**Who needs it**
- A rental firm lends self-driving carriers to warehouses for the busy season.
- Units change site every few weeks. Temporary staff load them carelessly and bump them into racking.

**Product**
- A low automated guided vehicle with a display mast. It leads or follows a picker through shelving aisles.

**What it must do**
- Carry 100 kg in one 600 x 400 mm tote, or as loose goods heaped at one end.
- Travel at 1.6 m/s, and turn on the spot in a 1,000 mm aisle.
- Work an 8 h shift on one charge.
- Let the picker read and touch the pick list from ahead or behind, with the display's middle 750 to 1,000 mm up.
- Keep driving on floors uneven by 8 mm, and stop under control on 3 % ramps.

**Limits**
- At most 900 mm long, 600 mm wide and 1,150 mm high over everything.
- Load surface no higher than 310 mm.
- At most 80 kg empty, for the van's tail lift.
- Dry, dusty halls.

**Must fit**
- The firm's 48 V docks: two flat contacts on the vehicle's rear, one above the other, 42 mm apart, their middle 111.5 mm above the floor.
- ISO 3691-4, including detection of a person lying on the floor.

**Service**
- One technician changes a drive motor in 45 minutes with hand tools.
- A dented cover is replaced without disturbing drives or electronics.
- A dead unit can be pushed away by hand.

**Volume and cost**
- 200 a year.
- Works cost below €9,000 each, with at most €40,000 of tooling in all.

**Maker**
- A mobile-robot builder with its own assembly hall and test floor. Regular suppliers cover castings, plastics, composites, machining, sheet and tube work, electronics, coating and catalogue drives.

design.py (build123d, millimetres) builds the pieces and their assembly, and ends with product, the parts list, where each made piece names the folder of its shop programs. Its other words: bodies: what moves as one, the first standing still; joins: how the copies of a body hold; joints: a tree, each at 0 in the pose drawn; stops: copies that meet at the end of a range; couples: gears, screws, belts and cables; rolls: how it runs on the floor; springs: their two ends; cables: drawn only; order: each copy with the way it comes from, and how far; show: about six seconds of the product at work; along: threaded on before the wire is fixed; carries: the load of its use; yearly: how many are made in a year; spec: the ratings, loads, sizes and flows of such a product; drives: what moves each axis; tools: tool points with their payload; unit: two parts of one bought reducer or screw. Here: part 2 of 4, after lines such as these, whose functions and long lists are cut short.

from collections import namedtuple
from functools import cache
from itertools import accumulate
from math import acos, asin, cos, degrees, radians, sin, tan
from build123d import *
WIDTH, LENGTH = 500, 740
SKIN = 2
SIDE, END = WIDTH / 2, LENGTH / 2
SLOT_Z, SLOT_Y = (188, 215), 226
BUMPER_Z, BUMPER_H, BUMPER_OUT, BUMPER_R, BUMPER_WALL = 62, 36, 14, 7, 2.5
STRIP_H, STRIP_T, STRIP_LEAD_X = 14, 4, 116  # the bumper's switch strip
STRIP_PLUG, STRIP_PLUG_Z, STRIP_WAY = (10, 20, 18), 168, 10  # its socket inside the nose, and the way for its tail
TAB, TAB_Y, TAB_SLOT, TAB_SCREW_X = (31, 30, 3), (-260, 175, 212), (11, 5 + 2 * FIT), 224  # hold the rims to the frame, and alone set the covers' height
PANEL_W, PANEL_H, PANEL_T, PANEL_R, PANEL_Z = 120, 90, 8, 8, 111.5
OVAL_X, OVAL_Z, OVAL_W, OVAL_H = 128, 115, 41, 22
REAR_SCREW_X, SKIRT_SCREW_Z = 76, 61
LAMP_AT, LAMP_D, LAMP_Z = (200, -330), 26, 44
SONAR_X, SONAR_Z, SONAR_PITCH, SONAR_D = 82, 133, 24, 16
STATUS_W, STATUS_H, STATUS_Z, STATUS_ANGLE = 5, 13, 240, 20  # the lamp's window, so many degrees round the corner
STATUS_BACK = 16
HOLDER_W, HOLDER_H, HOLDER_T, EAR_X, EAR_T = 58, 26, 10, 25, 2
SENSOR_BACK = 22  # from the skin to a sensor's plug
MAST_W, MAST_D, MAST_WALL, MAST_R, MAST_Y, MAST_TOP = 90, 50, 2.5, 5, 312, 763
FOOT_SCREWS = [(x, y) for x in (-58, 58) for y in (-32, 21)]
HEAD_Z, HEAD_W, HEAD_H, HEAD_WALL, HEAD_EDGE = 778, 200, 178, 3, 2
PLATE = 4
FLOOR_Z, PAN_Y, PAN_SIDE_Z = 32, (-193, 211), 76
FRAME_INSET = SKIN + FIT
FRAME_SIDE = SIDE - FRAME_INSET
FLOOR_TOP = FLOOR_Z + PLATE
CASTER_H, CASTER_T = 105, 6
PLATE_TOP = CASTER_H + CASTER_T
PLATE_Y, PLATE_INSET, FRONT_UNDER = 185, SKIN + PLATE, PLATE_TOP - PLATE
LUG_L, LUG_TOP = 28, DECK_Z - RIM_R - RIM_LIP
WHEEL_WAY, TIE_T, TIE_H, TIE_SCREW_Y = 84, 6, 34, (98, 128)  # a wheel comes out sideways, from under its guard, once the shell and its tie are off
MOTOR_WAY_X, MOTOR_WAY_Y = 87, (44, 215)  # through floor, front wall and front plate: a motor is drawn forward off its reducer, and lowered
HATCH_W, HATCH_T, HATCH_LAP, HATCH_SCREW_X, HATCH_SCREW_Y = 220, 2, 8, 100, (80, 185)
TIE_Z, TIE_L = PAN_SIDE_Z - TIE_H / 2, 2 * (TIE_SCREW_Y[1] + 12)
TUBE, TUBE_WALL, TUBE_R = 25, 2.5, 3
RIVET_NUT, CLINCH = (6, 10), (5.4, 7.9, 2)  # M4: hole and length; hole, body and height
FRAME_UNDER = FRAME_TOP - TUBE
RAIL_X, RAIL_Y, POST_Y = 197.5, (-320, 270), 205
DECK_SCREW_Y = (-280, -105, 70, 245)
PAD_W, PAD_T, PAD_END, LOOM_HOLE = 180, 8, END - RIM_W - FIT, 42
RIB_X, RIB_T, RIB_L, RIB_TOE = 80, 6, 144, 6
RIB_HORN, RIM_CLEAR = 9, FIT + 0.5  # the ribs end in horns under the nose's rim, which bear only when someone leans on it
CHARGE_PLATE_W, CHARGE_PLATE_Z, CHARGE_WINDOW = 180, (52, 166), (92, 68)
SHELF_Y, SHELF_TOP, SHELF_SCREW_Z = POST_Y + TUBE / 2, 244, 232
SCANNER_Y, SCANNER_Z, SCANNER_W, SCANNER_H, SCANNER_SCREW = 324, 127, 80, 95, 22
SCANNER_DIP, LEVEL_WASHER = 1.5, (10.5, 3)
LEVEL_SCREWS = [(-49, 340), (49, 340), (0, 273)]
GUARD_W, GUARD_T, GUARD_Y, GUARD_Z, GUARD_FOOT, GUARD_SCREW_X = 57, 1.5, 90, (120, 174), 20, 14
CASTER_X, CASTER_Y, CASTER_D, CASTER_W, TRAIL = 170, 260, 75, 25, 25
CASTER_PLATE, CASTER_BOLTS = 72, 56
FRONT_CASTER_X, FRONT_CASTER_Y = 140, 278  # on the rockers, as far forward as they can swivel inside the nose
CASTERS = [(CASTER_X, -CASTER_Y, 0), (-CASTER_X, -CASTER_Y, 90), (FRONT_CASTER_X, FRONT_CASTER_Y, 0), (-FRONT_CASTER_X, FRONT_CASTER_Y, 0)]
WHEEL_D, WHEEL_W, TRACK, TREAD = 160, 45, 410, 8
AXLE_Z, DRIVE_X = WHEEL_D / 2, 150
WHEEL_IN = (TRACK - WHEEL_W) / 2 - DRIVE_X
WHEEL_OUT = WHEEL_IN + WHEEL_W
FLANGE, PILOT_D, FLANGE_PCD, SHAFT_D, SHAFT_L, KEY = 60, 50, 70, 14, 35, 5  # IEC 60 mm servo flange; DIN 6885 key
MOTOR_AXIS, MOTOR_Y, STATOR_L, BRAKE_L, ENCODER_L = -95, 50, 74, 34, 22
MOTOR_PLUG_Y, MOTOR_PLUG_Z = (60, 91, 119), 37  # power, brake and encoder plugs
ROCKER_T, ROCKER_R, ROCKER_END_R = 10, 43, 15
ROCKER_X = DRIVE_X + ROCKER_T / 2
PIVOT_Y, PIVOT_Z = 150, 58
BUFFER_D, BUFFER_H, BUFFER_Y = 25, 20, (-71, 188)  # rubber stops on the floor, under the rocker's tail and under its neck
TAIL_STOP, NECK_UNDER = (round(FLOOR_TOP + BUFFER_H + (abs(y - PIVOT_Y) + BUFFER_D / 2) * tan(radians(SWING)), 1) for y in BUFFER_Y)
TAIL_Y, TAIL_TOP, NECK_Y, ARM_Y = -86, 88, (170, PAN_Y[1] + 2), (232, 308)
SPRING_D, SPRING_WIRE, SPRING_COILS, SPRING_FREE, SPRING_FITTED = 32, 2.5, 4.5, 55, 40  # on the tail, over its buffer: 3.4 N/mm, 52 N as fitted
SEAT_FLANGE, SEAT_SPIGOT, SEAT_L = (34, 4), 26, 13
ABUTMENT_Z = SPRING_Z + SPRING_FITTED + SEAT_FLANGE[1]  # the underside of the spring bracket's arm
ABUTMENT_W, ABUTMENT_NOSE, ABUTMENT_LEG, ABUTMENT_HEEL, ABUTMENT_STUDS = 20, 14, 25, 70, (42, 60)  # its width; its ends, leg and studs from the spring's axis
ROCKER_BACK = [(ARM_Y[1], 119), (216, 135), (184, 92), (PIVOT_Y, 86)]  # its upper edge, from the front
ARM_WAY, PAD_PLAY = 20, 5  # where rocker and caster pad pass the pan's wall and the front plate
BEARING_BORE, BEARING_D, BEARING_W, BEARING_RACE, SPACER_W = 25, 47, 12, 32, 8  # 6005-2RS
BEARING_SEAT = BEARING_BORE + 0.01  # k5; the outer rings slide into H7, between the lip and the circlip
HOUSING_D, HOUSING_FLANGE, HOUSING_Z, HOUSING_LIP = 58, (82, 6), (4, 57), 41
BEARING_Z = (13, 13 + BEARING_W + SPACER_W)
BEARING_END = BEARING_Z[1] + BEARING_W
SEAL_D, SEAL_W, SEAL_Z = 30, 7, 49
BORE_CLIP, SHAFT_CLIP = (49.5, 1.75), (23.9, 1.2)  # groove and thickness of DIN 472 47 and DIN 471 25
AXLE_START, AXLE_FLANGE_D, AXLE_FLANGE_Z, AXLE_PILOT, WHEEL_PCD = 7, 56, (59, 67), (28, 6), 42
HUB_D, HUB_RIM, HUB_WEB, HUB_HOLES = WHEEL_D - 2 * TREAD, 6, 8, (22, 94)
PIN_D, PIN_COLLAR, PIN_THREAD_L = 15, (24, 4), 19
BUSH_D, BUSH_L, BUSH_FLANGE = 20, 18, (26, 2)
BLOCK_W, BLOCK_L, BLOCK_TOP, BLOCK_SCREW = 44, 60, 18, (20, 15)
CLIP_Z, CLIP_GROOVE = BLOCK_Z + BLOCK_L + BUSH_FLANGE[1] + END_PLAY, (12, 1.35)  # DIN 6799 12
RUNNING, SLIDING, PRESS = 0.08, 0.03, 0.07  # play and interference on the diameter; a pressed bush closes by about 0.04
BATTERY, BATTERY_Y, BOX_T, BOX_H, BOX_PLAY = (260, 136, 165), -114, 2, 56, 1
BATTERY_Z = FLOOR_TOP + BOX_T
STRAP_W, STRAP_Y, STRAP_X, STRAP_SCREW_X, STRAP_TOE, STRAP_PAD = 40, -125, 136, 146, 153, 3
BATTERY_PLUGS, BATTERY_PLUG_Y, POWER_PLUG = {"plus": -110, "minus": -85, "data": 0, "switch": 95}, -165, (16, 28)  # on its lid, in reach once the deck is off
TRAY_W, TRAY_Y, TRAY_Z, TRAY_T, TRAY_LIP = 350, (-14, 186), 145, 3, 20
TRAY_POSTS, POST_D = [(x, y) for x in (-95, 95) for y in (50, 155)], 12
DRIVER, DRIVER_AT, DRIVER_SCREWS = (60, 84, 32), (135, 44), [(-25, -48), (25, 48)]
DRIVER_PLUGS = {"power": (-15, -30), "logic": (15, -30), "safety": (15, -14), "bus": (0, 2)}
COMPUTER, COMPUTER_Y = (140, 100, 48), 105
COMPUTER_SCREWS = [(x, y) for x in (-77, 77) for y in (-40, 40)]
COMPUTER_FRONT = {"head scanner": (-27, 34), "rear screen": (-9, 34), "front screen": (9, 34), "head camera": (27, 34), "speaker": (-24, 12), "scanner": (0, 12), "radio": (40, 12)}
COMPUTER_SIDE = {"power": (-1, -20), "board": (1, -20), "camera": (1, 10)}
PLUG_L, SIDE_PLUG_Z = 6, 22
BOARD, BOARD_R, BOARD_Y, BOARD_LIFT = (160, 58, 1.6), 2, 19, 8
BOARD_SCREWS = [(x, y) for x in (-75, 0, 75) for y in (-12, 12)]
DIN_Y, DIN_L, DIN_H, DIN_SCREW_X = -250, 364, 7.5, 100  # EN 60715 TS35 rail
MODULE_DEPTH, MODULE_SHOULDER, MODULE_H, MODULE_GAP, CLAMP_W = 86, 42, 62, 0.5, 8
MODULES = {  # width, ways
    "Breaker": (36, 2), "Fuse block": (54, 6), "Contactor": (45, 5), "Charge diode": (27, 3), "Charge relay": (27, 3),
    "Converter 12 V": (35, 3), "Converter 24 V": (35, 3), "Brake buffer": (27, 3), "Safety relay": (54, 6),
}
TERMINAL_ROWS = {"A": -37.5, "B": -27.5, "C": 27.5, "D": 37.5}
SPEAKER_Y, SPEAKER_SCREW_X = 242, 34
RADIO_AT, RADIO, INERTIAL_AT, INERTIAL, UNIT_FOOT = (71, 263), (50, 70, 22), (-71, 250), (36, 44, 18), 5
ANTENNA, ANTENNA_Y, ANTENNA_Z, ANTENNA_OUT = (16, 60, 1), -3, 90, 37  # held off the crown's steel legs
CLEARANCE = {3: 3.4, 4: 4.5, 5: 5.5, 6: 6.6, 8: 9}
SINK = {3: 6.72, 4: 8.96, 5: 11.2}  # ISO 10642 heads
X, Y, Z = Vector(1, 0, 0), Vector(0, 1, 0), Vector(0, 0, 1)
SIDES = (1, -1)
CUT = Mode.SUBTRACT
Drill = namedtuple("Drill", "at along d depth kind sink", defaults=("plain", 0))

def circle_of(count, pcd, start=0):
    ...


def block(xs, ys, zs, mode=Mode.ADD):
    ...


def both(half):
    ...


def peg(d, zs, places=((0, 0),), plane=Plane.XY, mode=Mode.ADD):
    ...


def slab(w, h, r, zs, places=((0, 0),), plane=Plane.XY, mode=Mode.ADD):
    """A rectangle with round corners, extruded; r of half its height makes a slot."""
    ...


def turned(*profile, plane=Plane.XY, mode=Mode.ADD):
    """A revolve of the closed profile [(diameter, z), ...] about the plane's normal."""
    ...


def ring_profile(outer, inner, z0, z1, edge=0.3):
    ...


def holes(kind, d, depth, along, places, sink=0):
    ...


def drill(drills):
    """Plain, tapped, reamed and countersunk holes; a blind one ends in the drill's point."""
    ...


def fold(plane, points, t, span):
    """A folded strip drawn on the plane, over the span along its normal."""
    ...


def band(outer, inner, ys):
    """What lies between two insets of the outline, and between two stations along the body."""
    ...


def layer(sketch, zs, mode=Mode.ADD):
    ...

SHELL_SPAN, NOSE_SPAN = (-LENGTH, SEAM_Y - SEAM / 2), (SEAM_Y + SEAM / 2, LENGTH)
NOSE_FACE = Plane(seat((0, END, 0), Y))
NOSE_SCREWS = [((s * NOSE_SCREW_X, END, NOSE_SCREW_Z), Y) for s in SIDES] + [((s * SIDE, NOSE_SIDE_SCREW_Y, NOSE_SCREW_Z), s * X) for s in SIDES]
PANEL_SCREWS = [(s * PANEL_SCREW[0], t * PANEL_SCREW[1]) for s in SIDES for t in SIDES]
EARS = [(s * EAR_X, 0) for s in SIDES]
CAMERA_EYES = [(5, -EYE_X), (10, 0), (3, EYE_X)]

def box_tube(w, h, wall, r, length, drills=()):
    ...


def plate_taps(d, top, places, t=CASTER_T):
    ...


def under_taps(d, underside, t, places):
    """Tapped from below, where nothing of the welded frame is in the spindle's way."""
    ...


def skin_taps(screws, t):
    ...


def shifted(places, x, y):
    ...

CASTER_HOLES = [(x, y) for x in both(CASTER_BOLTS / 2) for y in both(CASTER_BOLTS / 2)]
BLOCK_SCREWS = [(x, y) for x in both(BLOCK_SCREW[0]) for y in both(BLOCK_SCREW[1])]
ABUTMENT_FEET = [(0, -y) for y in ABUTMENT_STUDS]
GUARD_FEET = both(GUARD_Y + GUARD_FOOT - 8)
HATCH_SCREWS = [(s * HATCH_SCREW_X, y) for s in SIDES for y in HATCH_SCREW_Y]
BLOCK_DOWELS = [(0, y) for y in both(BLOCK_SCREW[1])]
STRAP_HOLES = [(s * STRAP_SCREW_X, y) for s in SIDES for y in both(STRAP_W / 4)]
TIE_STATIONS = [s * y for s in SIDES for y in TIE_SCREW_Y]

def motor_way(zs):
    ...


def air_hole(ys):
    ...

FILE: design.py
def make_motor_hatch():
    """Screwed under the pan, with its lip before the front wall."""
    z, lip = FLOOR_Z - HATCH_T / 2, (MOTOR_WAY_Y[1] - HATCH_T, MOTOR_WAY_Y[1])
    through = (FLOOR_Z - HATCH_T, FLOOR_Z)
    with BuildPart() as hatch:
        fold(Plane.YZ, [(MOTOR_WAY_Y[0] - HATCH_LAP, z), (sum(lip) / 2, z), (sum(lip) / 2, FRONT_UNDER - 2)], HATCH_T, both(HATCH_W / 2))
        air_hole(lip)
        peg(CLEARANCE[5], through, HATCH_SCREWS, mode=CUT)
        peg(POST_D, through, TRAY_POSTS, mode=CUT)  # round the heads of the posts' screws
    return hatch.part


TIE_HOLES = plate_taps(5, TIE_T, [(y, 0) for y in TIE_STATIONS], TIE_T)


def make_side_tie():
    with BuildPart() as tie:
        slab(TIE_L, TIE_H, 4, (0, TIE_T))
        drill(TIE_HOLES)
    return tie.part


def make_wheel_guard():
    """Closes the wheel off from the electrics, and is open outward; x = 0 is the wheel's middle."""
    y, (skirt, top) = GUARD_Y, GUARD_Z
    x, z, foot, relief = (GUARD_W - GUARD_T) / 2, top - GUARD_T / 2, FLOOR_TOP + GUARD_T / 2, 2.5 * GUARD_T
    with BuildPart() as guard:
        fold(Plane.YZ, [(-y - GUARD_FOOT, foot), (-y, foot), (-y, z), (y, z), (y, foot), (y + GUARD_FOOT, foot)], GUARD_T, both(x - relief))
        fold(Plane.XZ, [(-x, skirt), (-x, z), (0, z)], GUARD_T, both(y - relief))
        peg(CLEARANCE[4], (FLOOR_TOP, FLOOR_TOP + GUARD_T), [(GUARD_SCREW_X, y) for y in GUARD_FEET], mode=CUT)
    return guard.part


DIN_SCREWS = [(x, DIN_Y) for x in (-DIN_SCREW_X, 0, DIN_SCREW_X)]
LAMPS = [(s * LAMP_AT[0], LAMP_AT[1]) for s in SIDES]
REAR_PLATE_HOLES = under_taps(6, CASTER_H, CASTER_T, [p for c in CASTERS[:2] for p in shifted(CASTER_HOLES, *c[:2])]) + under_taps(5, CASTER_H, CASTER_T, DIN_SCREWS)


def make_rear_plate():
    through = (CASTER_H, PLATE_TOP)
    with BuildPart() as plate:
        layer(band(PLATE_INSET, None, (-LENGTH, -PLATE_Y)), through)
        slab(CHARGE_WINDOW[0] + 8, 90, 6, through, [(0, -END)], mode=CUT)  # way for the charge leads
        slab(HOLDER_W + 12, 64, 6, through, [(s * OVAL_X, -END) for s in SIDES], mode=CUT)
        peg(16.4, through, LAMPS, mode=CUT)
        drill(REAR_PLATE_HOLES)
    return plate.part


SPEAKER_SCREWS = [(s * SPEAKER_SCREW_X, SPEAKER_Y) for s in SIDES]
RADIO_SCREWS = [(0, y) for y in both(RADIO[1] / 2 + 5)]
INERTIAL_SCREWS = [(0, y) for y in both(INERTIAL[1] / 2 + 5)]
UNIT_SCREWS = SPEAKER_SCREWS + shifted(RADIO_SCREWS, *RADIO_AT) + shifted(INERTIAL_SCREWS, *INERTIAL_AT)  # driven from below
FRONT_PLATE_HOLES = under_taps(5, FRONT_UNDER, PLATE, LEVEL_SCREWS)
BEAM_HOLES = skin_taps(NOSE_SCREWS, PLATE)


def make_front_plate():
    through, window = (FRONT_UNDER, PLATE_TOP), CASTER_PLATE + 2 * PAD_PLAY
    with BuildPart() as plate:
        layer(band(FRAME_INSET + PLATE / 2, None, (PLATE_Y, LENGTH)), through)
        motor_way(through)
        slab(window, window, 12, through, [c[:2] for c in CASTERS[2:]], mode=CUT)  # the caster pads move in these
        for s in SIDES:
            block((s * ROCKER_X - ARM_WAY / 2, s * ROCKER_X + ARM_WAY / 2), (PLATE_Y, FRONT_CASTER_Y), through, CUT)
        peg(6, through, shifted([(0, 0), *circle_of(6, 24)], 0, SPEAKER_Y), mode=CUT)  # speaker grille
        peg(CLEARANCE[4], through, UNIT_SCREWS, mode=CUT)
        slab(STRIP_WAY, 36, 4, through, [(STRIP_LEAD_X, END)], mode=CUT)
        drill(FRONT_PLATE_HOLES)
    return plate.part


def make_bumper_beam():
    """Hangs from the front plate's edge, and backs the skin behind the whole bumper, once that has sprung in by the allowance. The strip's tail leaves with the nose through its slot."""
    with BuildPart() as beam:
        layer(band(FRAME_INSET, FRAME_INSET + PLATE, NOSE_SPAN), (BUMPER_Z - BUMPER_H / 2, FRONT_UNDER))
        slab(STRIP_WAY, 2 * (FRONT_UNDER - BUMPER_Z) + STRIP_WAY, 4, (-FRAME_INSET - PLATE, -FRAME_INSET), [(-STRIP_LEAD_X, FRONT_UNDER)], NOSE_FACE, CUT)
        drill(BEAM_HOLES)
    return beam.part


LUG_REACH_X = TAB_SCREW_X - RAIL_X - TUBE / 2
RIM_LUG_HOLES = plate_taps(5, PLATE, [(0, 0)], PLATE)


def make_rim_lug():
    """Welded to a rail's side, under a rim's tab. The screw is the origin."""
    with BuildPart() as lug:
        with BuildSketch():
            with Locations((LUG_L / 2 - LUG_REACH_X, 0)):
                Rectangle(LUG_L, TAB[1])
            fillet(vertices().group_by(Axis.X)[-1], 4)
        extrude(amount=PLATE)
        drill(RIM_LUG_HOLES)
    return lug.part


CHARGE_PLATE_HOLES = plate_taps(3, PLATE, PANEL_SCREWS, PLATE) + plate_taps(4, PLATE, [(s * REAR_SCREW_X, SKIRT_SCREW_Z - PANEL_Z) for s in SIDES], PLATE)


def make_charge_plate():
    low, high = (z - PANEL_Z for z in CHARGE_PLATE_Z)
    with BuildPart() as plate:
        slab(CHARGE_PLATE_W, high - low, 4, (0, PLATE), [(0, (low + high) / 2)])
        slab(*CHARGE_WINDOW, 8, (0, PLATE), mode=CUT)
        drill(CHARGE_PLATE_HOLES)
    return plate.part


POST_L, RAIL_L, CROSS_L = FRAME_UNDER - PLATE_TOP, RAIL_Y[1] - RAIL_Y[0], 2 * RAIL_X - TUBE
POST_HOLES = holes("plain", RIVET_NUT[0], TUBE_WALL, -Y, [(0, TUBE / 2, SHELF_SCREW_Z - PLATE_TOP)])
RAIL_HOLES = holes("plain", RIVET_NUT[0], TUBE_WALL, Y, [(0, -TUBE / 2, y - RAIL_Y[0]) for y in DECK_SCREW_Y])


def make_post():
    return box_tube(TUBE, TUBE, TUBE_WALL, TUBE_R, POST_L, POST_HOLES)


def make_rail():
    return box_tube(TUBE, TUBE, TUBE_WALL, TUBE_R, RAIL_L, RAIL_HOLES)


def make_cross_member():
    return box_tube(TUBE, TUBE, TUBE_WALL, TUBE_R, CROSS_L)


PAD_HOLES = holes("tap", 8, PAD_T, -Z, [(*p, PAD_T) for p in FOOT_SCREWS])


def make_mast_pad():
    y0, y1 = SHELF_Y - MAST_Y, PAD_END - MAST_Y
    with BuildPart() as pad:
        with BuildSketch():
            Polygon((-PAD_W / 2, y0), (PAD_W / 2, y0), (PAD_W / 2, y1), (-PAD_W / 2, y1), align=None)
            fillet(vertices().group_by(Axis.Y)[-1], 10)
            Circle(LOOM_HOLE / 2, mode=CUT)
        extrude(amount=PAD_T)
        drill(PAD_HOLES)
    return pad.part


def make_mast_rib():
    """Takes the mast's moment into the whole depth of the cross member; y = 0 is the pad's underside."""
    depth, horn = TUBE - PAD_T, PAD_T - RIM_CLEAR
    with BuildPart() as rib:
        with BuildSketch():
            Polygon((0, 0), (0, -depth), (RIB_L / 2, -depth), (RIB_L, -RIB_TOE), (RIB_L, horn), (RIB_L - RIB_HORN, horn), (RIB_L - RIB_HORN, 0), align=None)
        extrude(amount=RIB_T)
    return rib.part


def make_battery_box():
    x, y, z, relief = BATTERY[0] / 2 + BOX_PLAY + BOX_T / 2, BATTERY[1] / 2 + BOX_PLAY + BOX_T / 2, BOX_T / 2, 2.5 * BOX_T
    with BuildPart() as box:
        fold(Plane.YZ, [(-y, BOX_H), (-y, z), (y, z), (y, BOX_H)], BOX_T, both(x - relief))
        fold(Plane.XZ, [(-x, BOX_H), (-x, z), (x, z), (x, BOX_H)], BOX_T, both(y - relief))
        slab(BATTERY[0] - 60, BATTERY[1] - 50, 10, (0, BOX_T), mode=CUT)  # welded to the floor round this window
    return box.part


STRAP_H = BOX_T + BATTERY[2] + STRAP_PAD


def make_battery_strap():
    z, top, toe = BOX_T / 2, STRAP_H + BOX_T / 2, STRAP_TOE
    with BuildPart() as strap:
        fold(Plane.XZ, [(-toe, z), (-STRAP_X, z), (-STRAP_X, top), (STRAP_X, top), (STRAP_X, z), (toe, z)], BOX_T, both(STRAP_W / 2))
        peg(CLEARANCE[4], (0, BOX_T), STRAP_HOLES, mode=CUT)
    return strap.part


def make_strap_pad():
    with BuildPart() as pad:
        slab(BATTERY[0] - 40, STRAP_W - 4, 3, (0, STRAP_PAD + 1))  # squeezed by 1
    return pad.part


DRIVERS = [(s * DRIVER_AT[0], DRIVER_AT[1]) for s in SIDES]
TRAY_NUTS = shifted(COMPUTER_SCREWS, 0, COMPUTER_Y) + [q for d in DRIVERS for q in shifted(DRIVER_SCREWS, *d)]
TRAY_HOLES = holes("plain", CLINCH[0], TRAY_T, -Z, [(*p, TRAY_T) for p in TRAY_NUTS])
TRAY_HOLES += holes("plain", 4.2, TRAY_T, -Z, [(*p, TRAY_T) for p in shifted(BOARD_SCREWS, 0, BOARD_Y)])


def make_tray():
    x, z = (TRAY_W - TRAY_T) / 2, TRAY_T / 2
    with BuildPart() as tray:
        fold(Plane.XZ, [(-x, TRAY_LIP), (-x, z), (x, z), (x, TRAY_LIP)], TRAY_T, (-TRAY_Y[1], -TRAY_Y[0]))
        slab(50, 76, 8, (0, TRAY_T), [(s * DRIVER_AT[0], 139) for s in SIDES], mode=CUT)  # ways for the motor leads
        peg(CLEARANCE[5], (0, TRAY_T), TRAY_POSTS, mode=CUT)
        drill(TRAY_HOLES)
    return tray.part


TRAY_POST_L, POST_THREAD = TRAY_Z - FLOOR_TOP, 13
TRAY_POST_HOLES = [Drill(Vector(0, 0, z), way, 5, POST_THREAD, "blind tap") for z, way in ((0, Z), (TRAY_POST_L, -Z))]


def make_tray_post():
    with BuildPart() as post:
        peg(POST_D, (0, TRAY_POST_L))
        drill(TRAY_POST_HOLES)
    return post.part


SHELF_NOTCHES = [(0, 120), (160, 30)]  # middle and width of the cable ways


def slot_sheet(z, wall_y):
    """Floor or ceiling of the scanner slot, with its back wall folded up against the posts."""
    with BuildPart() as sheet:
        layer(band(FRAME_INSET, None, (wall_y + 4 * SKIN, LENGTH)), (z, z + SKIN))
        fold(Plane.YZ, [(wall_y + SKIN / 2, SHELF_TOP), (wall_y + SKIN / 2, z + SKIN / 2), (wall_y + 5 * SKIN, z + SKIN / 2)], SKIN, both(FRAME_SIDE))
        for x, w in SHELF_NOTCHES:
            slab(w, 2 * (SHELF_TOP - SLOT_Z[1] - 9), 4, (-wall_y - SKIN, -wall_y), [(x, SHELF_TOP)], Plane.XZ, CUT)
        peg(CLEARANCE[4], (-wall_y - SKIN, -wall_y), [(s * RAIL_X, SHELF_SCREW_Z) for s in SIDES], Plane.XZ, CUT)
        slab(SCANNER_W + 4, 2 * SCANNER_W + 4, 10, (z, z + SKIN), [(0, SCANNER_Y + SCANNER_W / 2)], mode=CUT)
    return sheet.part


def make_slot_floor():
    return slot_sheet(SLOT_Z[0] - SKIN, SHELF_Y)


def make_slot_ceiling():
    return slot_sheet(SLOT_Z[1], SHELF_Y + SKIN)


SCANNER_SCREWS = [(x, y) for x in both(SCANNER_SCREW) for y in both(SCANNER_SCREW)]


def make_scanner_plate():
    with BuildPart() as plate:
        with BuildSketch():
            Polygon((-58, 28), (-58, 0), (-12, -60), (12, -60), (58, 0), (58, 28), align=None)
            fillet(vertices(), 6)
        extrude(amount=PLATE)
        peg(CLEARANCE[4], (0, PLATE), SCANNER_SCREWS, mode=CUT)
        peg(CLEARANCE[5], (0, PLATE), shifted(LEVEL_SCREWS, 0, -SCANNER_Y), mode=CUT)
    return plate.part


def make_base_board():
    with BuildPart() as board:
        slab(*BOARD[:2], BOARD_R, (0, BOARD[2]))
        peg(3.2, (0, BOARD[2]), BOARD_SCREWS, mode=CUT)
    return board.part


# ---------------------------------------------------------------- drive and suspension
# These pieces lie along the axle: z runs outward from the reducer's face.

FLANGE_HOLES = circle_of(4, FLANGE_PCD, 45)
WHEEL_HOLES = circle_of(6, WHEEL_PCD, 30)
ROCKER_BORES = [(PILOT_D, (0, 0)), (PIN_D, (PIVOT_Y, PIVOT_Z - AXLE_Z))]
ROCKER_EDGE = 0.5
ROCKER_HOLES = holes("blind tap", 5, 12, -Y, [(BUFFER_Y[0], TAIL_TOP - AXLE_Z, ROCKER_T / 2)])

def rocker_blank():
    """x runs forward and y up, from the axle. Both faces are alike, so that it serves on both sides."""
    boss = PIVOT_Z - ROCKER_END_R
    underside = [(0, AXLE_Z - ROCKER_R), (PIVOT_Y + ROCKER_END_R / 2, boss), (NECK_Y[0], NECK_UNDER), (NECK_Y[1], NECK_UNDER), (ARM_Y[0], PLATE_TOP), (ARM_Y[1], PLATE_TOP)]
    with BuildPart() as blank:
        with BuildSketch():
            Polygon(*[(y, z - AXLE_Z) for y, z in [*underside, *ROCKER_BACK, (0, AXLE_Z + ROCKER_R / 2)]], align=None)
            Circle(ROCKER_R)
            with Locations((TAIL_Y, TAIL_STOP - AXLE_Z)):
                Rectangle(-TAIL_Y, TAIL_TOP - TAIL_STOP, align=Align.MIN)
            fillet([v for v in vertices() if TAIL_Y < v.X < ARM_Y[1] and abs(v.X) > 1 and abs(v.X - NECK_Y[1]) > 1], 10)
        extrude(amount=ROCKER_T)
    return blank.part


def make_rocker():
    with BuildPart() as rocker:
        add(rocker_blank())
        for d, (x, y) in ROCKER_BORES:
            mouth = d + 2 * ROCKER_EDGE
            turned((0, 0), (mouth, 0), (d, ROCKER_EDGE), (d, ROCKER_T - ROCKER_EDGE), (mouth, ROCKER_T), (0, ROCKER_T), plane=Plane((x, y, 0)), mode=CUT)
        peg(CLEARANCE[5], (0, ROCKER_T), FLANGE_HOLES, mode=CUT)
        drill(ROCKER_HOLES)
    return rocker.part


SEAT_OUTSIDE = [(SEAT_SPIGOT - 2, SEAT_L), (SEAT_SPIGOT, SEAT_L - 1), (SEAT_SPIGOT, SEAT_FLANGE[1]), SEAT_FLANGE, (SEAT_FLANGE[0], 0)]


def make_spring_seat():
    """One is screwed on the rocker's tail and one under the spring bracket, which lie at z = 0. Its spigot guides the spring."""
    with BuildPart() as cup:
        turned((0, 0), (0, SEAT_L), *SEAT_OUTSIDE)
        drill(holes("plain", CLEARANCE[5], SEAT_L, -Z, [(0, 0, SEAT_L)], SINK[5]))
    return cup.part


def make_tail_spring():
    return ring(SPRING_D, SPRING_D - 2 * SPRING_WIRE, SPRING_FITTED)


ABUTMENT_H = ABUTMENT_Z - FLOOR_TOP
ABUTMENT_HOLES = under_taps(5, ABUTMENT_H, PLATE, [(0, 0)])


def make_spring_bracket():
    """Stands on the floor pan behind the rocker's tail, and reaches over it to hold the spring down; z is the spring's axis."""
    foot, arm = PLATE / 2, ABUTMENT_H + PLATE / 2
    with BuildPart() as bracket:
        fold(Plane.YZ, [(-ABUTMENT_HEEL, foot), (-ABUTMENT_LEG, foot), (-ABUTMENT_LEG, arm), (ABUTMENT_NOSE, arm)], PLATE, both(ABUTMENT_W / 2))
        peg(CLEARANCE[5], (0, PLATE), ABUTMENT_FEET, mode=CUT)
        drill(ABUTMENT_HOLES)
    return bracket.part


CASTER_PAD_HOLES = under_taps(6, 0, CASTER_T, CASTER_HOLES)


def make_caster_pad():
    """Welded under the rocker's arm."""
    with BuildPart() as pad:
        slab(CASTER_PLATE, CASTER_PLATE, 6, (0, CASTER_T))
        drill(CASTER_PAD_HOLES)
    return pad.part


HOUSING_FACE = ROCKER_T + HOUSING_FLANGE[1]
HOUSING_HOLES = holes("plain", CLEARANCE[5], HOUSING_FLANGE[1], -Z, [(*p, HOUSING_FACE) for p in FLANGE_HOLES])
HOUSING_OUTSIDE = [(PILOT_D - SLIDING - 1, HOUSING_Z[0]), (PILOT_D - SLIDING, HOUSING_Z[0] + 0.5), (PILOT_D - SLIDING, ROCKER_T), (HOUSING_FLANGE[0], ROCKER_T), (HOUSING_FLANGE[0], HOUSING_FACE - 0.5),
                   (HOUSING_FLANGE[0] - 1, HOUSING_FACE), (HOUSING_D, HOUSING_FACE), (HOUSING_D, HOUSING_Z[1] - 1), (HOUSING_D - 2, HOUSING_Z[1])]
HOUSING_INSIDE = [(BEARING_D + 1, HOUSING_Z[1]), (BEARING_D, HOUSING_Z[1] - 1), (BEARING_D, BEARING_Z[0]), (HOUSING_LIP, BEARING_Z[0]), (HOUSING_LIP, HOUSING_Z[0])]
HOUSING_GROOVE = (BEARING_END, BEARING_END + BORE_CLIP[1] + 0.1)


def make_bearing_housing():
    with BuildPart() as housing:
        turned(*HOUSING_OUTSIDE, *HOUSING_INSIDE)
        peg(BORE_CLIP[0], HOUSING_GROOVE, mode=CUT)
        drill(HOUSING_HOLES)
    return housing.part


AXLE_END, AXLE_RECESS = AXLE_FLANGE_Z[1] + AXLE_PILOT[1], (20, 47)
AXLE_OUTSIDE = [(BEARING_BORE - 1.6, AXLE_START), (BEARING_SEAT, AXLE_START + 0.8), (BEARING_SEAT, BEARING_END), (SEAL_D - 1, BEARING_END), (SEAL_D, BEARING_END + 1.5), (SEAL_D, AXLE_FLANGE_Z[0]),
                (AXLE_FLANGE_D - 1, AXLE_FLANGE_Z[0]), (AXLE_FLANGE_D, AXLE_FLANGE_Z[0] + 0.5), (AXLE_FLANGE_D, AXLE_FLANGE_Z[1]),
                (AXLE_PILOT[0] - SLIDING, AXLE_FLANGE_Z[1]), (AXLE_PILOT[0] - SLIDING, AXLE_END - 0.8), (AXLE_PILOT[0] - SLIDING - 1.6, AXLE_END)]
AXLE_GROOVE = (BEARING_Z[0] - SHAFT_CLIP[1] - 0.1, BEARING_Z[0])
AXLE_HOLES = holes("tap", 5, AXLE_FLANGE_Z[1] - AXLE_FLANGE_Z[0], -Z, [(*p, AXLE_FLANGE_Z[1]) for p in WHEEL_HOLES])
KEYWAY_TO = SHAFT_D / 2 + 2.3  # DIN 6885, 5 x 5


def make_axle():
    with BuildPart() as axle:
        turned(*AXLE_OUTSIDE, (AXLE_RECESS[0], AXLE_END), AXLE_RECESS, (SHAFT_D, AXLE_RECESS[1]), (SHAFT_D, AXLE_START + 0.5), (SHAFT_D + 1, AXLE_START))
        turned((SHAFT_CLIP[0], AXLE_GROOVE[0]), (BEARING_D, AXLE_GROOVE[0]), (BEARING_D, AXLE_GROOVE[1]), (SHAFT_CLIP[0], AXLE_GROOVE[1]), mode=CUT)
        block((0, KEYWAY_TO), both(KEY / 2), (AXLE_START, AXLE_RECESS[1]), CUT)
        drill(AXLE_HOLES)
    return axle.part


INNER_SPACER, OUTER_SPACER = (BEARING_RACE - 1, BEARING_BORE + 0.2), (BEARING_D - 0.2, HOUSING_LIP)


def ring(outer, inner, length, edge=0):
    with BuildPart() as part:
        turned(*ring_profile(outer, inner, 0, length, edge) if edge else ((inner, 0), (outer, 0), (outer, length), (inner, length)))
    return part.part


def make_inner_spacer():
    return ring(*INNER_SPACER, SPACER_W)


def make_outer_spacer():
    return ring(*OUTER_SPACER, SPACER_W)


HUB_FACE = AXLE_FLANGE_Z[1] + HUB_WEB
HUB_BORE = HUB_D - 2 * HUB_RIM
HUB_DRILLS = holes("plain", CLEARANCE[5], HUB_WEB, -Z, [(*p, HUB_FACE) for p in WHEEL_HOLES]) + holes("plain", HUB_HOLES[0], HUB_WEB, -Z, [(*p, HUB_FACE) for p in circle_of(6, HUB_HOLES[1])])
HUB_CUP = [(HUB_BORE + 2, WHEEL_IN), (HUB_BORE, WHEEL_IN + 1), (HUB_BORE, AXLE_FLANGE_Z[1] - 3), (HUB_BORE - 6, AXLE_FLANGE_Z[1]), (AXLE_PILOT[0] + 1, AXLE_FLANGE_Z[1]), (AXLE_PILOT[0], AXLE_FLANGE_Z[1] + 0.5), (AXLE_PILOT[0], HUB_FACE)]
HUB_DISH = [(HUB_BORE, WHEEL_OUT), (HUB_BORE - 6, HUB_FACE)]


def make_wheel_hub():
    with BuildPart() as hub:
        turned((HUB_D, WHEEL_IN), *HUB_CUP, *reversed(HUB_DISH), (HUB_D, WHEEL_OUT))
        drill(HUB_DRILLS)
    return hub.part


def make_tread():
    with BuildPart() as tread:
        peg(WHEEL_D, (WHEEL_IN, WHEEL_OUT))
        fillet(tread.edges().filter_by(GeomType.CIRCLE), 4)
        peg(HUB_D, (WHEEL_IN, WHEEL_OUT), mode=CUT)
    return tread.part


PIN_SHOULDER, PIN_END = ROCKER_T + PIN_COLLAR[1], round(CLIP_Z + CLIP_GROOVE[1] + 4)
PIN_RELIEF = (9.4, -2, 1)
PIN_KEY, PIN_SOCKET, PIN_DRILLED = 6, 7, 10  # a hexagon key holds the pin while its nut is tightened
PIN_OUTSIDE = [(9.6, -PIN_THREAD_L), (12, 1.2 - PIN_THREAD_L), (12, PIN_RELIEF[2]), (PIN_D - SLIDING - 1, PIN_RELIEF[2]), (PIN_D - SLIDING, PIN_RELIEF[2] + 0.5), (PIN_D - SLIDING, ROCKER_T), (PIN_COLLAR[0], ROCKER_T),
               (PIN_COLLAR[0], PIN_SHOULDER), (PIN_D - RUNNING, PIN_SHOULDER), (PIN_D - RUNNING, PIN_END - 1), (PIN_D - RUNNING - 2, PIN_END)]


def make_pivot_pin():
    with BuildPart() as pin:
        turned((0, -PIN_THREAD_L), *PIN_OUTSIDE, (0, PIN_END))
        for d, z0, z1 in (PIN_RELIEF, (CLIP_GROOVE[0], CLIP_Z, CLIP_Z + CLIP_GROOVE[1])):
            turned((d, z0), (PIN_COLLAR[0], z0), (PIN_COLLAR[0], z1), (d, z1), mode=CUT)
        drill(holes("blind", PIN_KEY, PIN_DRILLED, -Z, [(0, 0, PIN_END)]))
        with BuildSketch(Plane.XY.offset(PIN_END)):
            RegularPolygon(PIN_KEY / 2 + 0.03, 6, major_radius=False)
        extrude(amount=-PIN_SOCKET, mode=CUT)
    return pin.part


BUSH_OUTSIDE = [(BUSH_FLANGE[0], -BUSH_FLANGE[1]), (BUSH_FLANGE[0], 0), (BUSH_D + PRESS, 0), (BUSH_D + PRESS, BUSH_L - 1), (BUSH_D + PRESS - 1, BUSH_L)]


def make_pivot_bush():
    with BuildPart() as bush:
        turned(*BUSH_OUTSIDE, (PIN_D + 0.8, BUSH_L), (PIN_D, BUSH_L - 0.4), (PIN_D, 0.4 - BUSH_FLANGE[1]), (PIN_D + 0.8, -BUSH_FLANGE[1]))
    return bush.part


BLOCK_DROP, BLOCK_EDGE = PIVOT_Z - FLOOR_TOP, 0.5
BLOCK_HOLES = holes("blind tap", 6, 16, Y, [(y, -BLOCK_DROP, BLOCK_L / 2 + x) for x, y in BLOCK_SCREWS]) + holes("blind ream", 5, 10, Y, [(y, -BLOCK_DROP, BLOCK_L / 2 + x) for x, y in BLOCK_DOWELS])


def block_outline():
    with BuildSketch() as outline:
        Polygon((-BLOCK_W / 2, -BLOCK_DROP), (BLOCK_W / 2, -BLOCK_DROP), (BLOCK_W / 2, BLOCK_TOP), (-BLOCK_W / 2, BLOCK_TOP), align=None)
        fillet(vertices().group_by(Axis.Y)[-1], BLOCK_TOP)
    return outline.sketch


def make_pivot_block():
    """The bore lies along z, and the foot looks to -y."""
    mouth = BUSH_D + 2 * BLOCK_EDGE
    with BuildPart() as bracket:
        layer(block_outline(), (0, BLOCK_L))
        turned((0, 0), (mouth, 0), (BUSH_D, BLOCK_EDGE), (BUSH_D, BLOCK_L - BLOCK_EDGE), (mouth, BLOCK_L), (0, BLOCK_L), mode=CUT)
        drill(BLOCK_HOLES)
    return bracket.part


# ---------------------------------------------------------------- bought units

MOTOR_PLANE = Plane((0, MOTOR_Y, MOTOR_AXIS), X, -Y)  # the reducer's input face; z runs into the reducer
INPUT_D, CARRIER_D, BEVEL_TIP = 26, 44, 5


def make_reducer_housing():
    half, angle_stage = FLANGE / 2, MOTOR_AXIS + FLANGE / 2
    with BuildPart() as housing:
        slab(FLANGE, FLANGE, 3, (-13, 0))
        peg(PILOT_D - SLIDING, (0, 3))
        peg(FLANGE - 1, (angle_stage, -13))
        slab(FLANGE, FLANGE, 5, (MOTOR_AXIS - half, angle_stage))
        peg(PILOT_D, (0, MOTOR_Y - half), plane=MOTOR_PLANE)
        slab(FLANGE, FLANGE, 3, (0, 12), plane=MOTOR_PLANE)
        peg(PILOT_D, (0, 4), plane=MOTOR_PLANE, mode=CUT)
        peg(INPUT_D + 0.1, (0, MOTOR_Y + INPUT_D / 2), plane=MOTOR_PLANE, mode=CUT)
        turned((0, 3), (17.1, 3), (17.1, -19.9), (CARRIER_D + 1, -19.9), (CARRIER_D + 1, -58.1), (INPUT_D + 4, -58.1), (INPUT_D + 4, MOTOR_AXIS - 16), (0, MOTOR_AXIS - 16), mode=CUT)
        peg(5, (-13, 0), FLANGE_HOLES, mode=CUT)
        peg(4, (0, 12), FLANGE_HOLES, MOTOR_PLANE, CUT)
    return housing.part


def make_reducer_output():
    apex = MOTOR_AXIS + 0.3
    with BuildPart() as output:
        turned((0, apex + BEVEL_TIP), (2 * BEVEL_TIP, apex + BEVEL_TIP), (INPUT_D, apex + INPUT_D / 2), (INPUT_D, -58), (CARRIER_D, -58), (CARRIER_D, -20), (17, -20), (17, 5), (SHAFT_D - 0.02, 5), (SHAFT_D - 0.02, SHAFT_L - 0.8), (SHAFT_D - 1.6, SHAFT_L), (0, SHAFT_L))
        block((0, KEYWAY_TO - 0.3), both(KEY / 2 - 0.01), (8, SHAFT_L - 2))
    return output.part


def make_reducer_input():
    apex = MOTOR_Y - 0.3
    with BuildPart() as hub:
        turned((0, 30), (SHAFT_D, 30), (SHAFT_D, 6), (INPUT_D, 6), (INPUT_D, apex - INPUT_D / 2), (2 * BEVEL_TIP, apex - BEVEL_TIP), (0, apex - BEVEL_TIP), plane=MOTOR_PLANE)
        block(both(KEY / 2), (MOTOR_Y - 30, MOTOR_Y - 6), (MOTOR_AXIS, MOTOR_AXIS + KEYWAY_TO), CUT)
    return hub.part


# The motor's pieces: z runs backward from its flange, and y is up.
BRAKE_END = STATOR_L + BRAKE_L
MOTOR_BEARINGS = (2, STATOR_L - 11)


def motor_plug(z):
    block(both(8), (FLANGE / 2 - 5, MOTOR_PLUG_Z + 5), (z - 6, z + 6))


def make_motor_stator():
    with BuildPart() as stator:
        with BuildSketch():
            Rectangle(FLANGE, FLANGE)
            chamfer(vertices(), 17)
        extrude(amount=STATOR_L)
        slab(FLANGE, FLANGE, 3, (0, 7))
        peg(PILOT_D - SLIDING, (-3, 0))
        motor_plug(MOTOR_PLUG_Y[0])
        peg(16, (-3, STATOR_L), mode=CUT)
        peg(32, (MOTOR_BEARINGS[0], MOTOR_BEARINGS[1] + 9), mode=CUT)
        peg(CLEARANCE[4], (0, 7), FLANGE_HOLES, mode=CUT)
    return stator.part


def make_motor_rotor():
    front, back = MOTOR_BEARINGS[0] + 9, MOTOR_BEARINGS[1]
    with BuildPart() as rotor:
        turned((0, -30), (SHAFT_D, -30), (SHAFT_D, 0), (15, 0), (15, front), (19, front), (19, front + 5), (31, front + 5), (31, back - 5), (19, back - 5), (19, back), (15, back), (15, STATOR_L),
               (10, STATOR_L), (10, BRAKE_END), (6, BRAKE_END), (6, BRAKE_END + 14), (0, BRAKE_END + 14))
        block((0, KEYWAY_TO - 0.3), both(KEY / 2 - 0.01), (-28, -8))
        peg(44, (STATOR_L + 5, STATOR_L + 9))  # brake disc
        peg(36, (BRAKE_END + 10, BRAKE_END + 11.5))  # code disc
    return rotor.part


def make_motor_bearing():
    return ring(32, 15.06, 9)


def make_motor_brake():
    with BuildPart() as brake:
        peg(FLANGE - 2, (STATOR_L, BRAKE_END))
        motor_plug(MOTOR_PLUG_Y[1])
        peg(12, (STATOR_L, BRAKE_END), mode=CUT)
        peg(18, (STATOR_L, STATOR_L + 5), mode=CUT)
        peg(46, (STATOR_L + 4.7, STATOR_L + 9.3), mode=CUT)
    return brake.part


def make_motor_encoder():
    with BuildPart() as encoder:
        peg(FLANGE - 4, (BRAKE_END, BRAKE_END + ENCODER_L))
        chamfer(encoder.edges().group_by(Axis.Z)[-1], 2)
        motor_plug(MOTOR_PLUG_Y[2])
        peg(FLANGE - 12, (BRAKE_END + 0.1, BRAKE_END + ENCODER_L - 4), mode=CUT)
        peg(14, (BRAKE_END, BRAKE_END + 1), mode=CUT)
    return encoder.part


def make_inner_ring():
    return ring(BEARING_RACE, BEARING_BORE, BEARING_W)


def make_outer_ring():
    return ring(BEARING_D, BEARING_RACE + 0.1, BEARING_W, 0.3)


def make_shaft_seal():
    with BuildPart() as seal:
        turned((BEARING_D, 0), (BEARING_D, SEAL_W), (SEAL_D + 2, SEAL_W), (SEAL_D, 2.5), (SEAL_D, 1.5), (SEAL_D + 4, 1.5), (SEAL_D + 6, SEAL_W - 2), (BEARING_D - 4, SEAL_W - 2), (BEARING_D - 4, 0))
    return seal.part


def circlip(outer, inner, t):
    with BuildPart() as clip:
        add(ring(outer, inner, t))
        block((0, outer), both(outer / 12), (0, t), CUT)
    return clip.part


BUFFER_THREAD = 8


def make_rocker_buffer():
    with BuildPart() as buffer:
        peg(BUFFER_D, (0, BUFFER_H))
        peg(6, (0, BUFFER_THREAD), mode=CUT)
    return buffer.part


def make_caster_plate():
    with BuildPart() as plate:
        slab(CASTER_PLATE, CASTER_PLATE, 8, (CASTER_H - 4, CASTER_H))
        turned((0, CASTER_H - 4), (54, CASTER_H - 4), (54, CASTER_H - 12), (12, CASTER_H - 12), (12, CASTER_H - 20), (20, CASTER_H - 20), (20, CASTER_H - 23), (0, CASTER_H - 23))
        peg(CLEARANCE[6], (CASTER_H - 4, CASTER_H), CASTER_HOLES, mode=CUT)
    return plate.part


def make_caster_fork():
    top, axle, gap = CASTER_H - 12.05, CASTER_D / 2, CASTER_W / 2 + 2
    with BuildPart() as fork:
        peg(54, (top - 7.9, top))
        for x in (gap, -gap - 2.5):
            with BuildSketch(Plane.YZ.offset(x)):
                Polygon((-20, top - 4), (-TRAIL - 11, axle), (-TRAIL - 8, axle - 10), (10 - TRAIL, axle - 10), (20, top - 18), (20, top - 4), align=None)
            extrude(amount=2.5)
        peg(10, both(gap + 2.5), [(-TRAIL, axle)], Plane.YZ)
        for s in SIDES:
            peg(14, (s * (gap + 2.5), s * (gap + 5.5)), [(-TRAIL, axle)], Plane.YZ)
        peg(12.1, (top - 8, top), mode=CUT)
    return fork.part


def make_caster_wheel():
    half = CASTER_W / 2
    with BuildPart() as wheel:
        peg(CASTER_D, both(half))
        fillet(wheel.edges().filter_by(GeomType.CIRCLE), 4)
        for s in SIDES:
            peg(CASTER_D - 22, (s * (half - 4), s * half), mode=CUT)
        peg(24, both(half + 1.8))
        peg(10.1, both(CASTER_W), mode=CUT)
    return wheel.part


def make_lamp_body():
    """z = 0 is the underside of the plate."""
    with BuildPart() as lamp:
        peg(LAMP_D, (LAMP_Z + 8 - CASTER_H, 0))
        peg(16, (0, 14))
    return lamp.part


def make_lamp_lens():
    with BuildPart() as lens:
        peg(LAMP_D, (LAMP_Z - CASTER_H, LAMP_Z + 8 - CASTER_H))
        fillet(lens.edges().group_by(Axis.Z)[0], 6)
    return lens.part


# Panel buttons: z = 0 is the panel's face.
STOP_BACK, BUTTON_BACK = 42, 32


def button_body(thread, bezel, height, back):
    with BuildPart() as body:
        turned((0, -back), (thread - 2.5, -back), (thread - 2.5, -14), (thread, -14), (thread, 0), (bezel, 0), (bezel, height - 1), (bezel - 2, height), (0, height))
    return body.part


def make_stop_head():
    with BuildPart() as head:
        peg(36, (13, 24))
        fillet(head.edges().group_by(Axis.Z)[-1], 5)
        peg(22, (9, 13))
    return head.part


def make_reset_cap():
    with BuildPart() as cap:
        peg(21, (3, 5))
        fillet(cap.edges().group_by(Axis.Z)[-1], 1)
    return cap.part


def make_power_button():
    with BuildPart() as button:
        add(button_body(19, 22, 2.5, BUTTON_BACK))
        turned((13, 1.5), (15, 1.5), (15, 3), (13, 3), mode=CUT)
    return button.part


def make_release_switch():
    with BuildPart() as switch:
        add(button_body(22, 26, 3, BUTTON_BACK))
        block(both(1), both(5), (-5, 3), CUT)  # keyway
    return switch.part


def make_status_lamp():
    w, h = STATUS_W - 0.2, STATUS_H - 0.2
    with BuildPart() as lamp:
        slab(STATUS_W + 1.5, STATUS_H + 1.5, 1, (0, 1))
        block(both(w / 2), both(h / 2), (-STATUS_BACK, 0))
        with BuildSketch(Plane.YZ) as catches:
            Polygon((-h / 2 - 0.5, -SKIN - 0.1), (-h / 2, -SKIN - 4), (h / 2, -SKIN - 4), (h / 2 + 0.5, -SKIN - 0.1), align=None)
        extrude(catches.sketch, 1.5, both=True)
    return lamp.part


def make_strip_plug():
    """z = 0 is the inside of the skin."""
    w, h, depth = STRIP_PLUG
    with BuildPart() as plug:
        slab(w, h, 2, (PLUG_L - depth, 0))
        peg(8, (-depth, PLUG_L - depth))
    return plug.part


# Sensors: z = 0 is the inside of the skin.
def sensor_back():
    ears = (-HOLDER_T - EAR_T, -HOLDER_T)
    slab(HOLDER_W, 20, 3, ears)
    slab(36, 18, 2, (4 - SENSOR_BACK, ears[0]))
    slab(10, 7, 1, (-SENSOR_BACK, 4 - SENSOR_BACK))
    peg(3.2, ears, EARS, mode=CUT)


def make_sonar():
    cans = [(x, 0) for x in both(SONAR_PITCH / 2)]
    with BuildPart() as sonar:
        sensor_back()
        peg(SONAR_D, (-HOLDER_T, SKIN + 0.5), cans)
        peg(SONAR_D - 4, (SKIN - 1, SKIN + 0.5), cans, mode=CUT)
    return sonar.part


def make_sonar_mesh():
    with BuildPart() as mesh:
        peg(SONAR_D - 4, (SKIN - 1, SKIN))
    return mesh.part


def make_range_sensor():
    with BuildPart() as sensor:
        sensor_back()
        slab(36, 14, 7, (-HOLDER_T, -2))
        peg(10, (-2, -0.5), [(x, 0) for x in both(10)])
    return sensor.part


def make_camera():
    with BuildPart() as camera:
        sensor_back()
        for d, x in CAMERA_EYES:
            peg(d, (-HOLDER_T, SKIN - 0.5), [(x, 0)])
        peg(5, (SKIN - 1.5, SKIN), mode=CUT)
    return camera.part


SCANNER_PLUGS, SCANNER_PLUG_Z = {"net": 0, "safety": 22}, 30


def make_nose_scanner():
    with BuildPart() as scanner:
        slab(SCANNER_W, SCANNER_W, 8, (0, 54))
        turned((0, 54), (76, 54), (76, 58), (62, SCANNER_H - 8), (66, SCANNER_H - 8), (66, SCANNER_H), (0, SCANNER_H))
        peg(12, (SCANNER_W / 2, SCANNER_W / 2 + PLUG_L), [(x, SCANNER_PLUG_Z) for x in SCANNER_PLUGS.values()], Plane.XZ)  # M12 sockets
        peg(4, (0, 9), SCANNER_SCREWS, mode=CUT)
    return scanner.part


def make_levelling_washer():
    """A spherical washer in its cone, as it sits between the tilted plate and a nut, which lies at z = 0"""
    d, t = LEVEL_WASHER
    with BuildPart() as washer:
        add(ring(d, CLEARANCE[5], 2 * t))
        split(bisect_by=Plane(Pos(0, 0, t) * Rot(-SCANNER_DIP, 0, 0)), keep=Keep.BOTTOM)
    return washer.part


BATTERY_TOP = BATTERY_Z + BATTERY[2]
POLES = [(BATTERY_PLUGS[pole], BATTERY_PLUG_Y) for pole in ("plus", "minus")]


def make_battery():
    w, d, h = BATTERY
    with BuildPart() as battery:
        slab(w, d, 6, (0, h))
        chamfer(battery.edges().group_by(Axis.Z)[0], 3)
        peg(12, (h, h + PLUG_L), [(x, BATTERY_PLUG_Y - BATTERY_Y) for x in BATTERY_PLUGS.values()])
        slab(130, 20, 6, (h, h + 22), [(0, 30)])  # carrying handle
        block(both(50), (15, 45), (h, h + 15), CUT)
    return battery.part


def make_battery_plug():
    d, length = POWER_PLUG
    with BuildPart() as plug:
        turned((12, 0), (d, 0), (d, length - 8), (10, length), (0, length), (0, PLUG_L + 1), (12, PLUG_L + 1))
    return plug.part


def unit_box(size, screws, ear_t=2, hole=CLEARANCE[4]):
    """A closed case on a base flange."""
    w, d, h = size
    with BuildPart() as unit:
        slab(w, d, 3, (0, h))
        slab(max(w, 2 * max(x for x, _ in screws) + 10), max(d, 2 * max(y for _, y in screws) + 10), 3, (0, ear_t))
        peg(hole, (0, ear_t), screws, mode=CUT)
    return unit.part


DRIVER_PORTS, DRIVER_PORT_Z = {"windings": 10, "encoder": -10}, 20


def make_servo_driver():
    w, d, h = DRIVER
    with BuildPart() as driver:
        add(unit_box(DRIVER, DRIVER_SCREWS))
        slab(16, 10, 1, (h, h + PLUG_L), list(DRIVER_PLUGS.values()))
        slab(12, 10, 1, (-d / 2 - 4, -d / 2), [(x, DRIVER_PORT_Z) for x in DRIVER_PORTS.values()], Plane.XZ)
        for y in range(10, 40, 6):
            block(both(w / 2), (y, y + 3), (h - 3, h), CUT)
    return driver.part


def make_computer():
    w, d, h = COMPUTER
    with BuildPart() as computer:
        add(unit_box(COMPUTER, COMPUTER_SCREWS))
        slab(13, 9, 1, (-d / 2 - PLUG_L, -d / 2), list(COMPUTER_FRONT.values()), Plane.XZ)
        for s, y in COMPUTER_SIDE.values():
            block((s * w / 2, s * (w / 2 + PLUG_L)), (y - 6, y + 6), (SIDE_PLUG_Z - 4, SIDE_PLUG_Z + 4))
        for x in range(-62, 62, 10):
            block((x, x + 5), both(d / 2), (h - 6, h), CUT)  # cooling fins
    return computer.part


RADIO_PLUGS, SMALL_PLUG_Z = {"net": -14, "right aerial": 2, "left aerial": 14}, 12


def make_radio():
    with BuildPart() as radio:
        add(unit_box(RADIO, RADIO_SCREWS, UNIT_FOOT, 4))
        peg(9, (RADIO[1] / 2, RADIO[1] / 2 + PLUG_L), [(x, SMALL_PLUG_Z) for x in RADIO_PLUGS.values()], Plane.XZ)
    return radio.part


def make_inertial_unit():
    with BuildPart() as unit:
        add(unit_box(INERTIAL, INERTIAL_SCREWS, UNIT_FOOT, 4))
        peg(9, (INERTIAL[1] / 2, INERTIAL[1] / 2 + PLUG_L), [(0, SMALL_PLUG_Z)], Plane.XZ)
    return unit.part


SPEAKER_H = 22


def make_speaker():
    with BuildPart() as speaker:
        slab(2 * SPEAKER_SCREW_X + 10, 52, 10, (0, UNIT_FOOT))
        turned((0, 2), (50, 2), (28, 12), (32, 12), (32, SPEAKER_H), (0, SPEAKER_H))
        turned((0, 0), (44, 0), (16, 8), (0, 8), mode=CUT)
        peg(4, (0, UNIT_FOOT), shifted(SPEAKER_SCREWS, 0, -SPEAKER_Y), mode=CUT)
    return speaker.part


def make_antenna():
    with BuildPart() as antenna:
        slab(*ANTENNA[:2], 2, (0, ANTENNA[2]))
    return antenna.part


def grommet(hole, t):
    with BuildPart() as part:
        turned((hole - 5, -t - 2), (hole + 1.4, -t - 2), (hole + 1.4, -t), (hole, -t), (hole, 0), (hole + 1.4, 0), (hole + 1.4, 2), (hole - 5, 2))
    return part.part


def wire_saddle(w, drop):
    """Hangs from z = 0, and opens at its side."""
    with BuildPart() as saddle:
        slab(w, drop, 4, both(2.5), [(0, -drop / 2)], Plane.XZ)
        block(both(w / 2), both(5), (-1.5, 0))
        slab(w - 3, drop - 3, 2.5, both(5), [(0, -drop / 2)], Plane.XZ, CUT)
        block((w / 2 - 2, w / 2), both(5), (-7, -6), CUT)
    return saddle.part


def make_tube_plug():
    """z = 0 is the tube's end."""
    with BuildPart() as plug:
        slab(TUBE, TUBE, TUBE_R, (0, 3))
        slab(TUBE - 2 * TUBE_WALL, TUBE - 2 * TUBE_WALL, 2, (-10, 0))
        slab(TUBE - 9, TUBE - 9, 1, (-10, 0), mode=CUT)
    return plug.part


LUG_REACH, LUG_BARREL = 12, 12


def make_ring_lug():
    with BuildPart() as lug:
        slab(LUG_REACH + 10, 10, 5, (0, 1), [(LUG_REACH / 2, 0)])
        peg(7, (1, LUG_BARREL), [(LUG_REACH, 0)])
        peg(5.3, (0, 1), mode=CUT)
    return lug.part


def make_din_rail():
    with BuildPart() as rail:
        with BuildSketch(Plane.YZ):
            Polygon((0, 0), (13.5, 0), (13.5, DIN_H - 1), (17.5, DIN_H - 1), (17.5, DIN_H), (12.5, DIN_H), (12.5, 1), (0, 1), align=None)
            mirror(about=Plane.YZ)
        extrude(amount=DIN_L / 2, both=True)
        peg(CLEARANCE[5], (0, 1), shifted(DIN_SCREWS, 0, -DIN_Y), mode=CUT)
    return rail.part


def din_case(width, depth, shoulder, height):
    """A case that snaps on the rail, whose top is z = 0."""
    with BuildPart() as case:
        with BuildSketch(Plane.YZ):
            Polygon((0, 0), (17.55, 0), (17.55, -1.05), (16.9, -1.05), (17.8, -5), (depth / 2, -5), (depth / 2, shoulder), (min(22.5, depth / 2 - 2), shoulder), (min(22.5, depth / 2 - 2), height), (0, height), align=None)
            mirror(about=Plane.YZ)
        extrude(amount=width / 2, both=True)
    return case.part


def way_x(name, way):
    width, ways = MODULES[name]
    return (way + 0.5) * width / ways - width / 2


def din_module(name):
    width, ways = MODULES[name]
    with BuildPart() as module:
        add(din_case(width, MODULE_DEPTH, MODULE_SHOULDER, MODULE_H))
        peg(7.2, (MODULE_SHOULDER - 3, MODULE_SHOULDER), [(way_x(name, k), y) for k in range(ways) for y in TERMINAL_ROWS.values()], mode=CUT)
        if name == "Breaker":
            block(both(width / 2 - 3), (2, 9), (MODULE_H, MODULE_H + 9))
    return module.part


# ---------------------------------------------------------------- fasteners; a screw's shank points to -z

def screw(d, length, head, socket, top):
    with BuildPart() as part:
        turned((0, -length), (0.78 * d, -length), (d, 0.11 * d - length), *head, (0, top))
        with BuildSketch(Plane.XY.offset(top)):
            RegularPolygon(socket / 2, 6, major_radius=False)
        extrude(amount=-0.4 * d, mode=CUT)
    return part.part


def cap_screw(d, length):
    head, key = {3: (5.5, 2.5), 4: (7, 3), 5: (8.5, 4), 6: (10, 5)}[d]
    return screw(d, length, [(d, 0), (head, 0), (head, 0.9 * d), (head - 0.2 * d, d)], key, d)

def button_screw(d, length):
    head, key = {3: (5.6, 2), 4: (7.6, 2.5), 5: (9.5, 3), 6: (10.5, 4), 8: (14, 5)}[d]
    return screw(d, length, [(d, 0), (head, 0), (head, 0.08 * d), (0.88 * head, 0.25 * d), (0.68 * head, 0.44 * d), (0.45 * head, 0.55 * d)], key, 0.55 * d)


def washer_screw(d, length, washer):
    """A button head screw with a captive washer, which bears at z = 0."""
    with BuildPart() as part:
        with Locations((0, 0, washer[1])):
            add(button_screw(d, length))
        peg(washer[0], (0, washer[1]))
    return part.part


def sunk_screw(d, length):
    return screw(d, length, [(d, (d - SINK[d]) / 2), (SINK[d], 0)], {3: 2, 4: 2.5, 5: 3}[d], 0)


def hex_screw(d, length, flats, height):
    with BuildPart() as part:
        with BuildSketch():
            RegularPolygon(flats / 2, 6, major_radius=False)
        extrude(amount=height)
        turned((0, -length), (0.78 * d, -length), (d, 0.11 * d - length), (d, 0), (0, 0))
    return part.part


def tapping_screw(length):
    with BuildPart() as part:
        turned((0, -length), (0.6, -length), (2.9, 2.3 - length), (2.9, 0), (5.5, 0), (5.5, 1.4), (3.6, 2.4), (0, 2.4))
    return part.part


def nut(d, flats, height, collar=0):
    with BuildPart() as part:
        with BuildSketch():
            RegularPolygon(flats / 2, 6, major_radius=False)
        extrude(amount=height)
        if collar:
            peg(0.92 * flats, (height, height + collar))
        peg(d, (0, height + collar), mode=CUT)
    return part.part


def make_rivet_nut():
    """As set, with its collar behind the wall; z = 0 is the tube's face."""
    (hole, length), collar = RIVET_NUT, 8.5
    with BuildPart() as sleeve:
        turned((4.6, 0), (hole, 0), (hole, -TUBE_WALL), (collar, -TUBE_WALL), (collar, -4), (hole, -4), (hole, -length), (4, -length), (4, -4), (4.6, -4))
    return sleeve.part


def make_clinch_nut():
    hole, body, height = CLINCH
    with BuildPart() as part:
        turned((4, -0.9), (hole, -0.9), (hole, 0), (body, 0), (body, height), (4, height))
    return part.part


def clinch_stud(d, length):
    """Its head lies flush in the sheet's far face, at z = 0."""
    with BuildPart() as stud:
        turned((0, 0), (d, 0), (d, length - 0.11 * d), (0.78 * d, length), (0, length))
    return stud.part


def e_clip():
    with BuildPart() as clip:
        add(ring(23, CLIP_GROOVE[0], 1.3))
        block((0, 23), both(5.2), (0, 1.3), CUT)
    return clip.part


def dowel(d, length):
    with BuildPart() as pin:
        turned((0, 0), (d - 1, 0), (d, 0.5), (d, length - 0.5), (d - 1, length), (0, length))
    return pin.part


# ---------------------------------------------------------------- assembly; of a pair, the right one comes first

def up(places, z):
    return [Pos(x, y, z) for x, y in places]


def down(places, z):
    return [Pos(x, y, z) * Rot(180, 0, 0) for x, y in places]


def on(bases, places=((0, 0),), z=0, turn=Location()):
    return [base * Pos(x, y, z) * turn for base in bases for x, y in places]


def copies(piece, places):
    return [place * piece for place in places]


FLIP = Rot(180, 0, 0)
HEAD = Pos(0, MAST_Y, HEAD_Z)
AXLES = [Pos(s * DRIVE_X, 0, AXLE_Z) * Rot(0, s * 90, 0) for s in SIDES]
PIVOTS = [Pos(0, PIVOT_Y, PIVOT_Z - AXLE_Z) * axle for axle in AXLES]
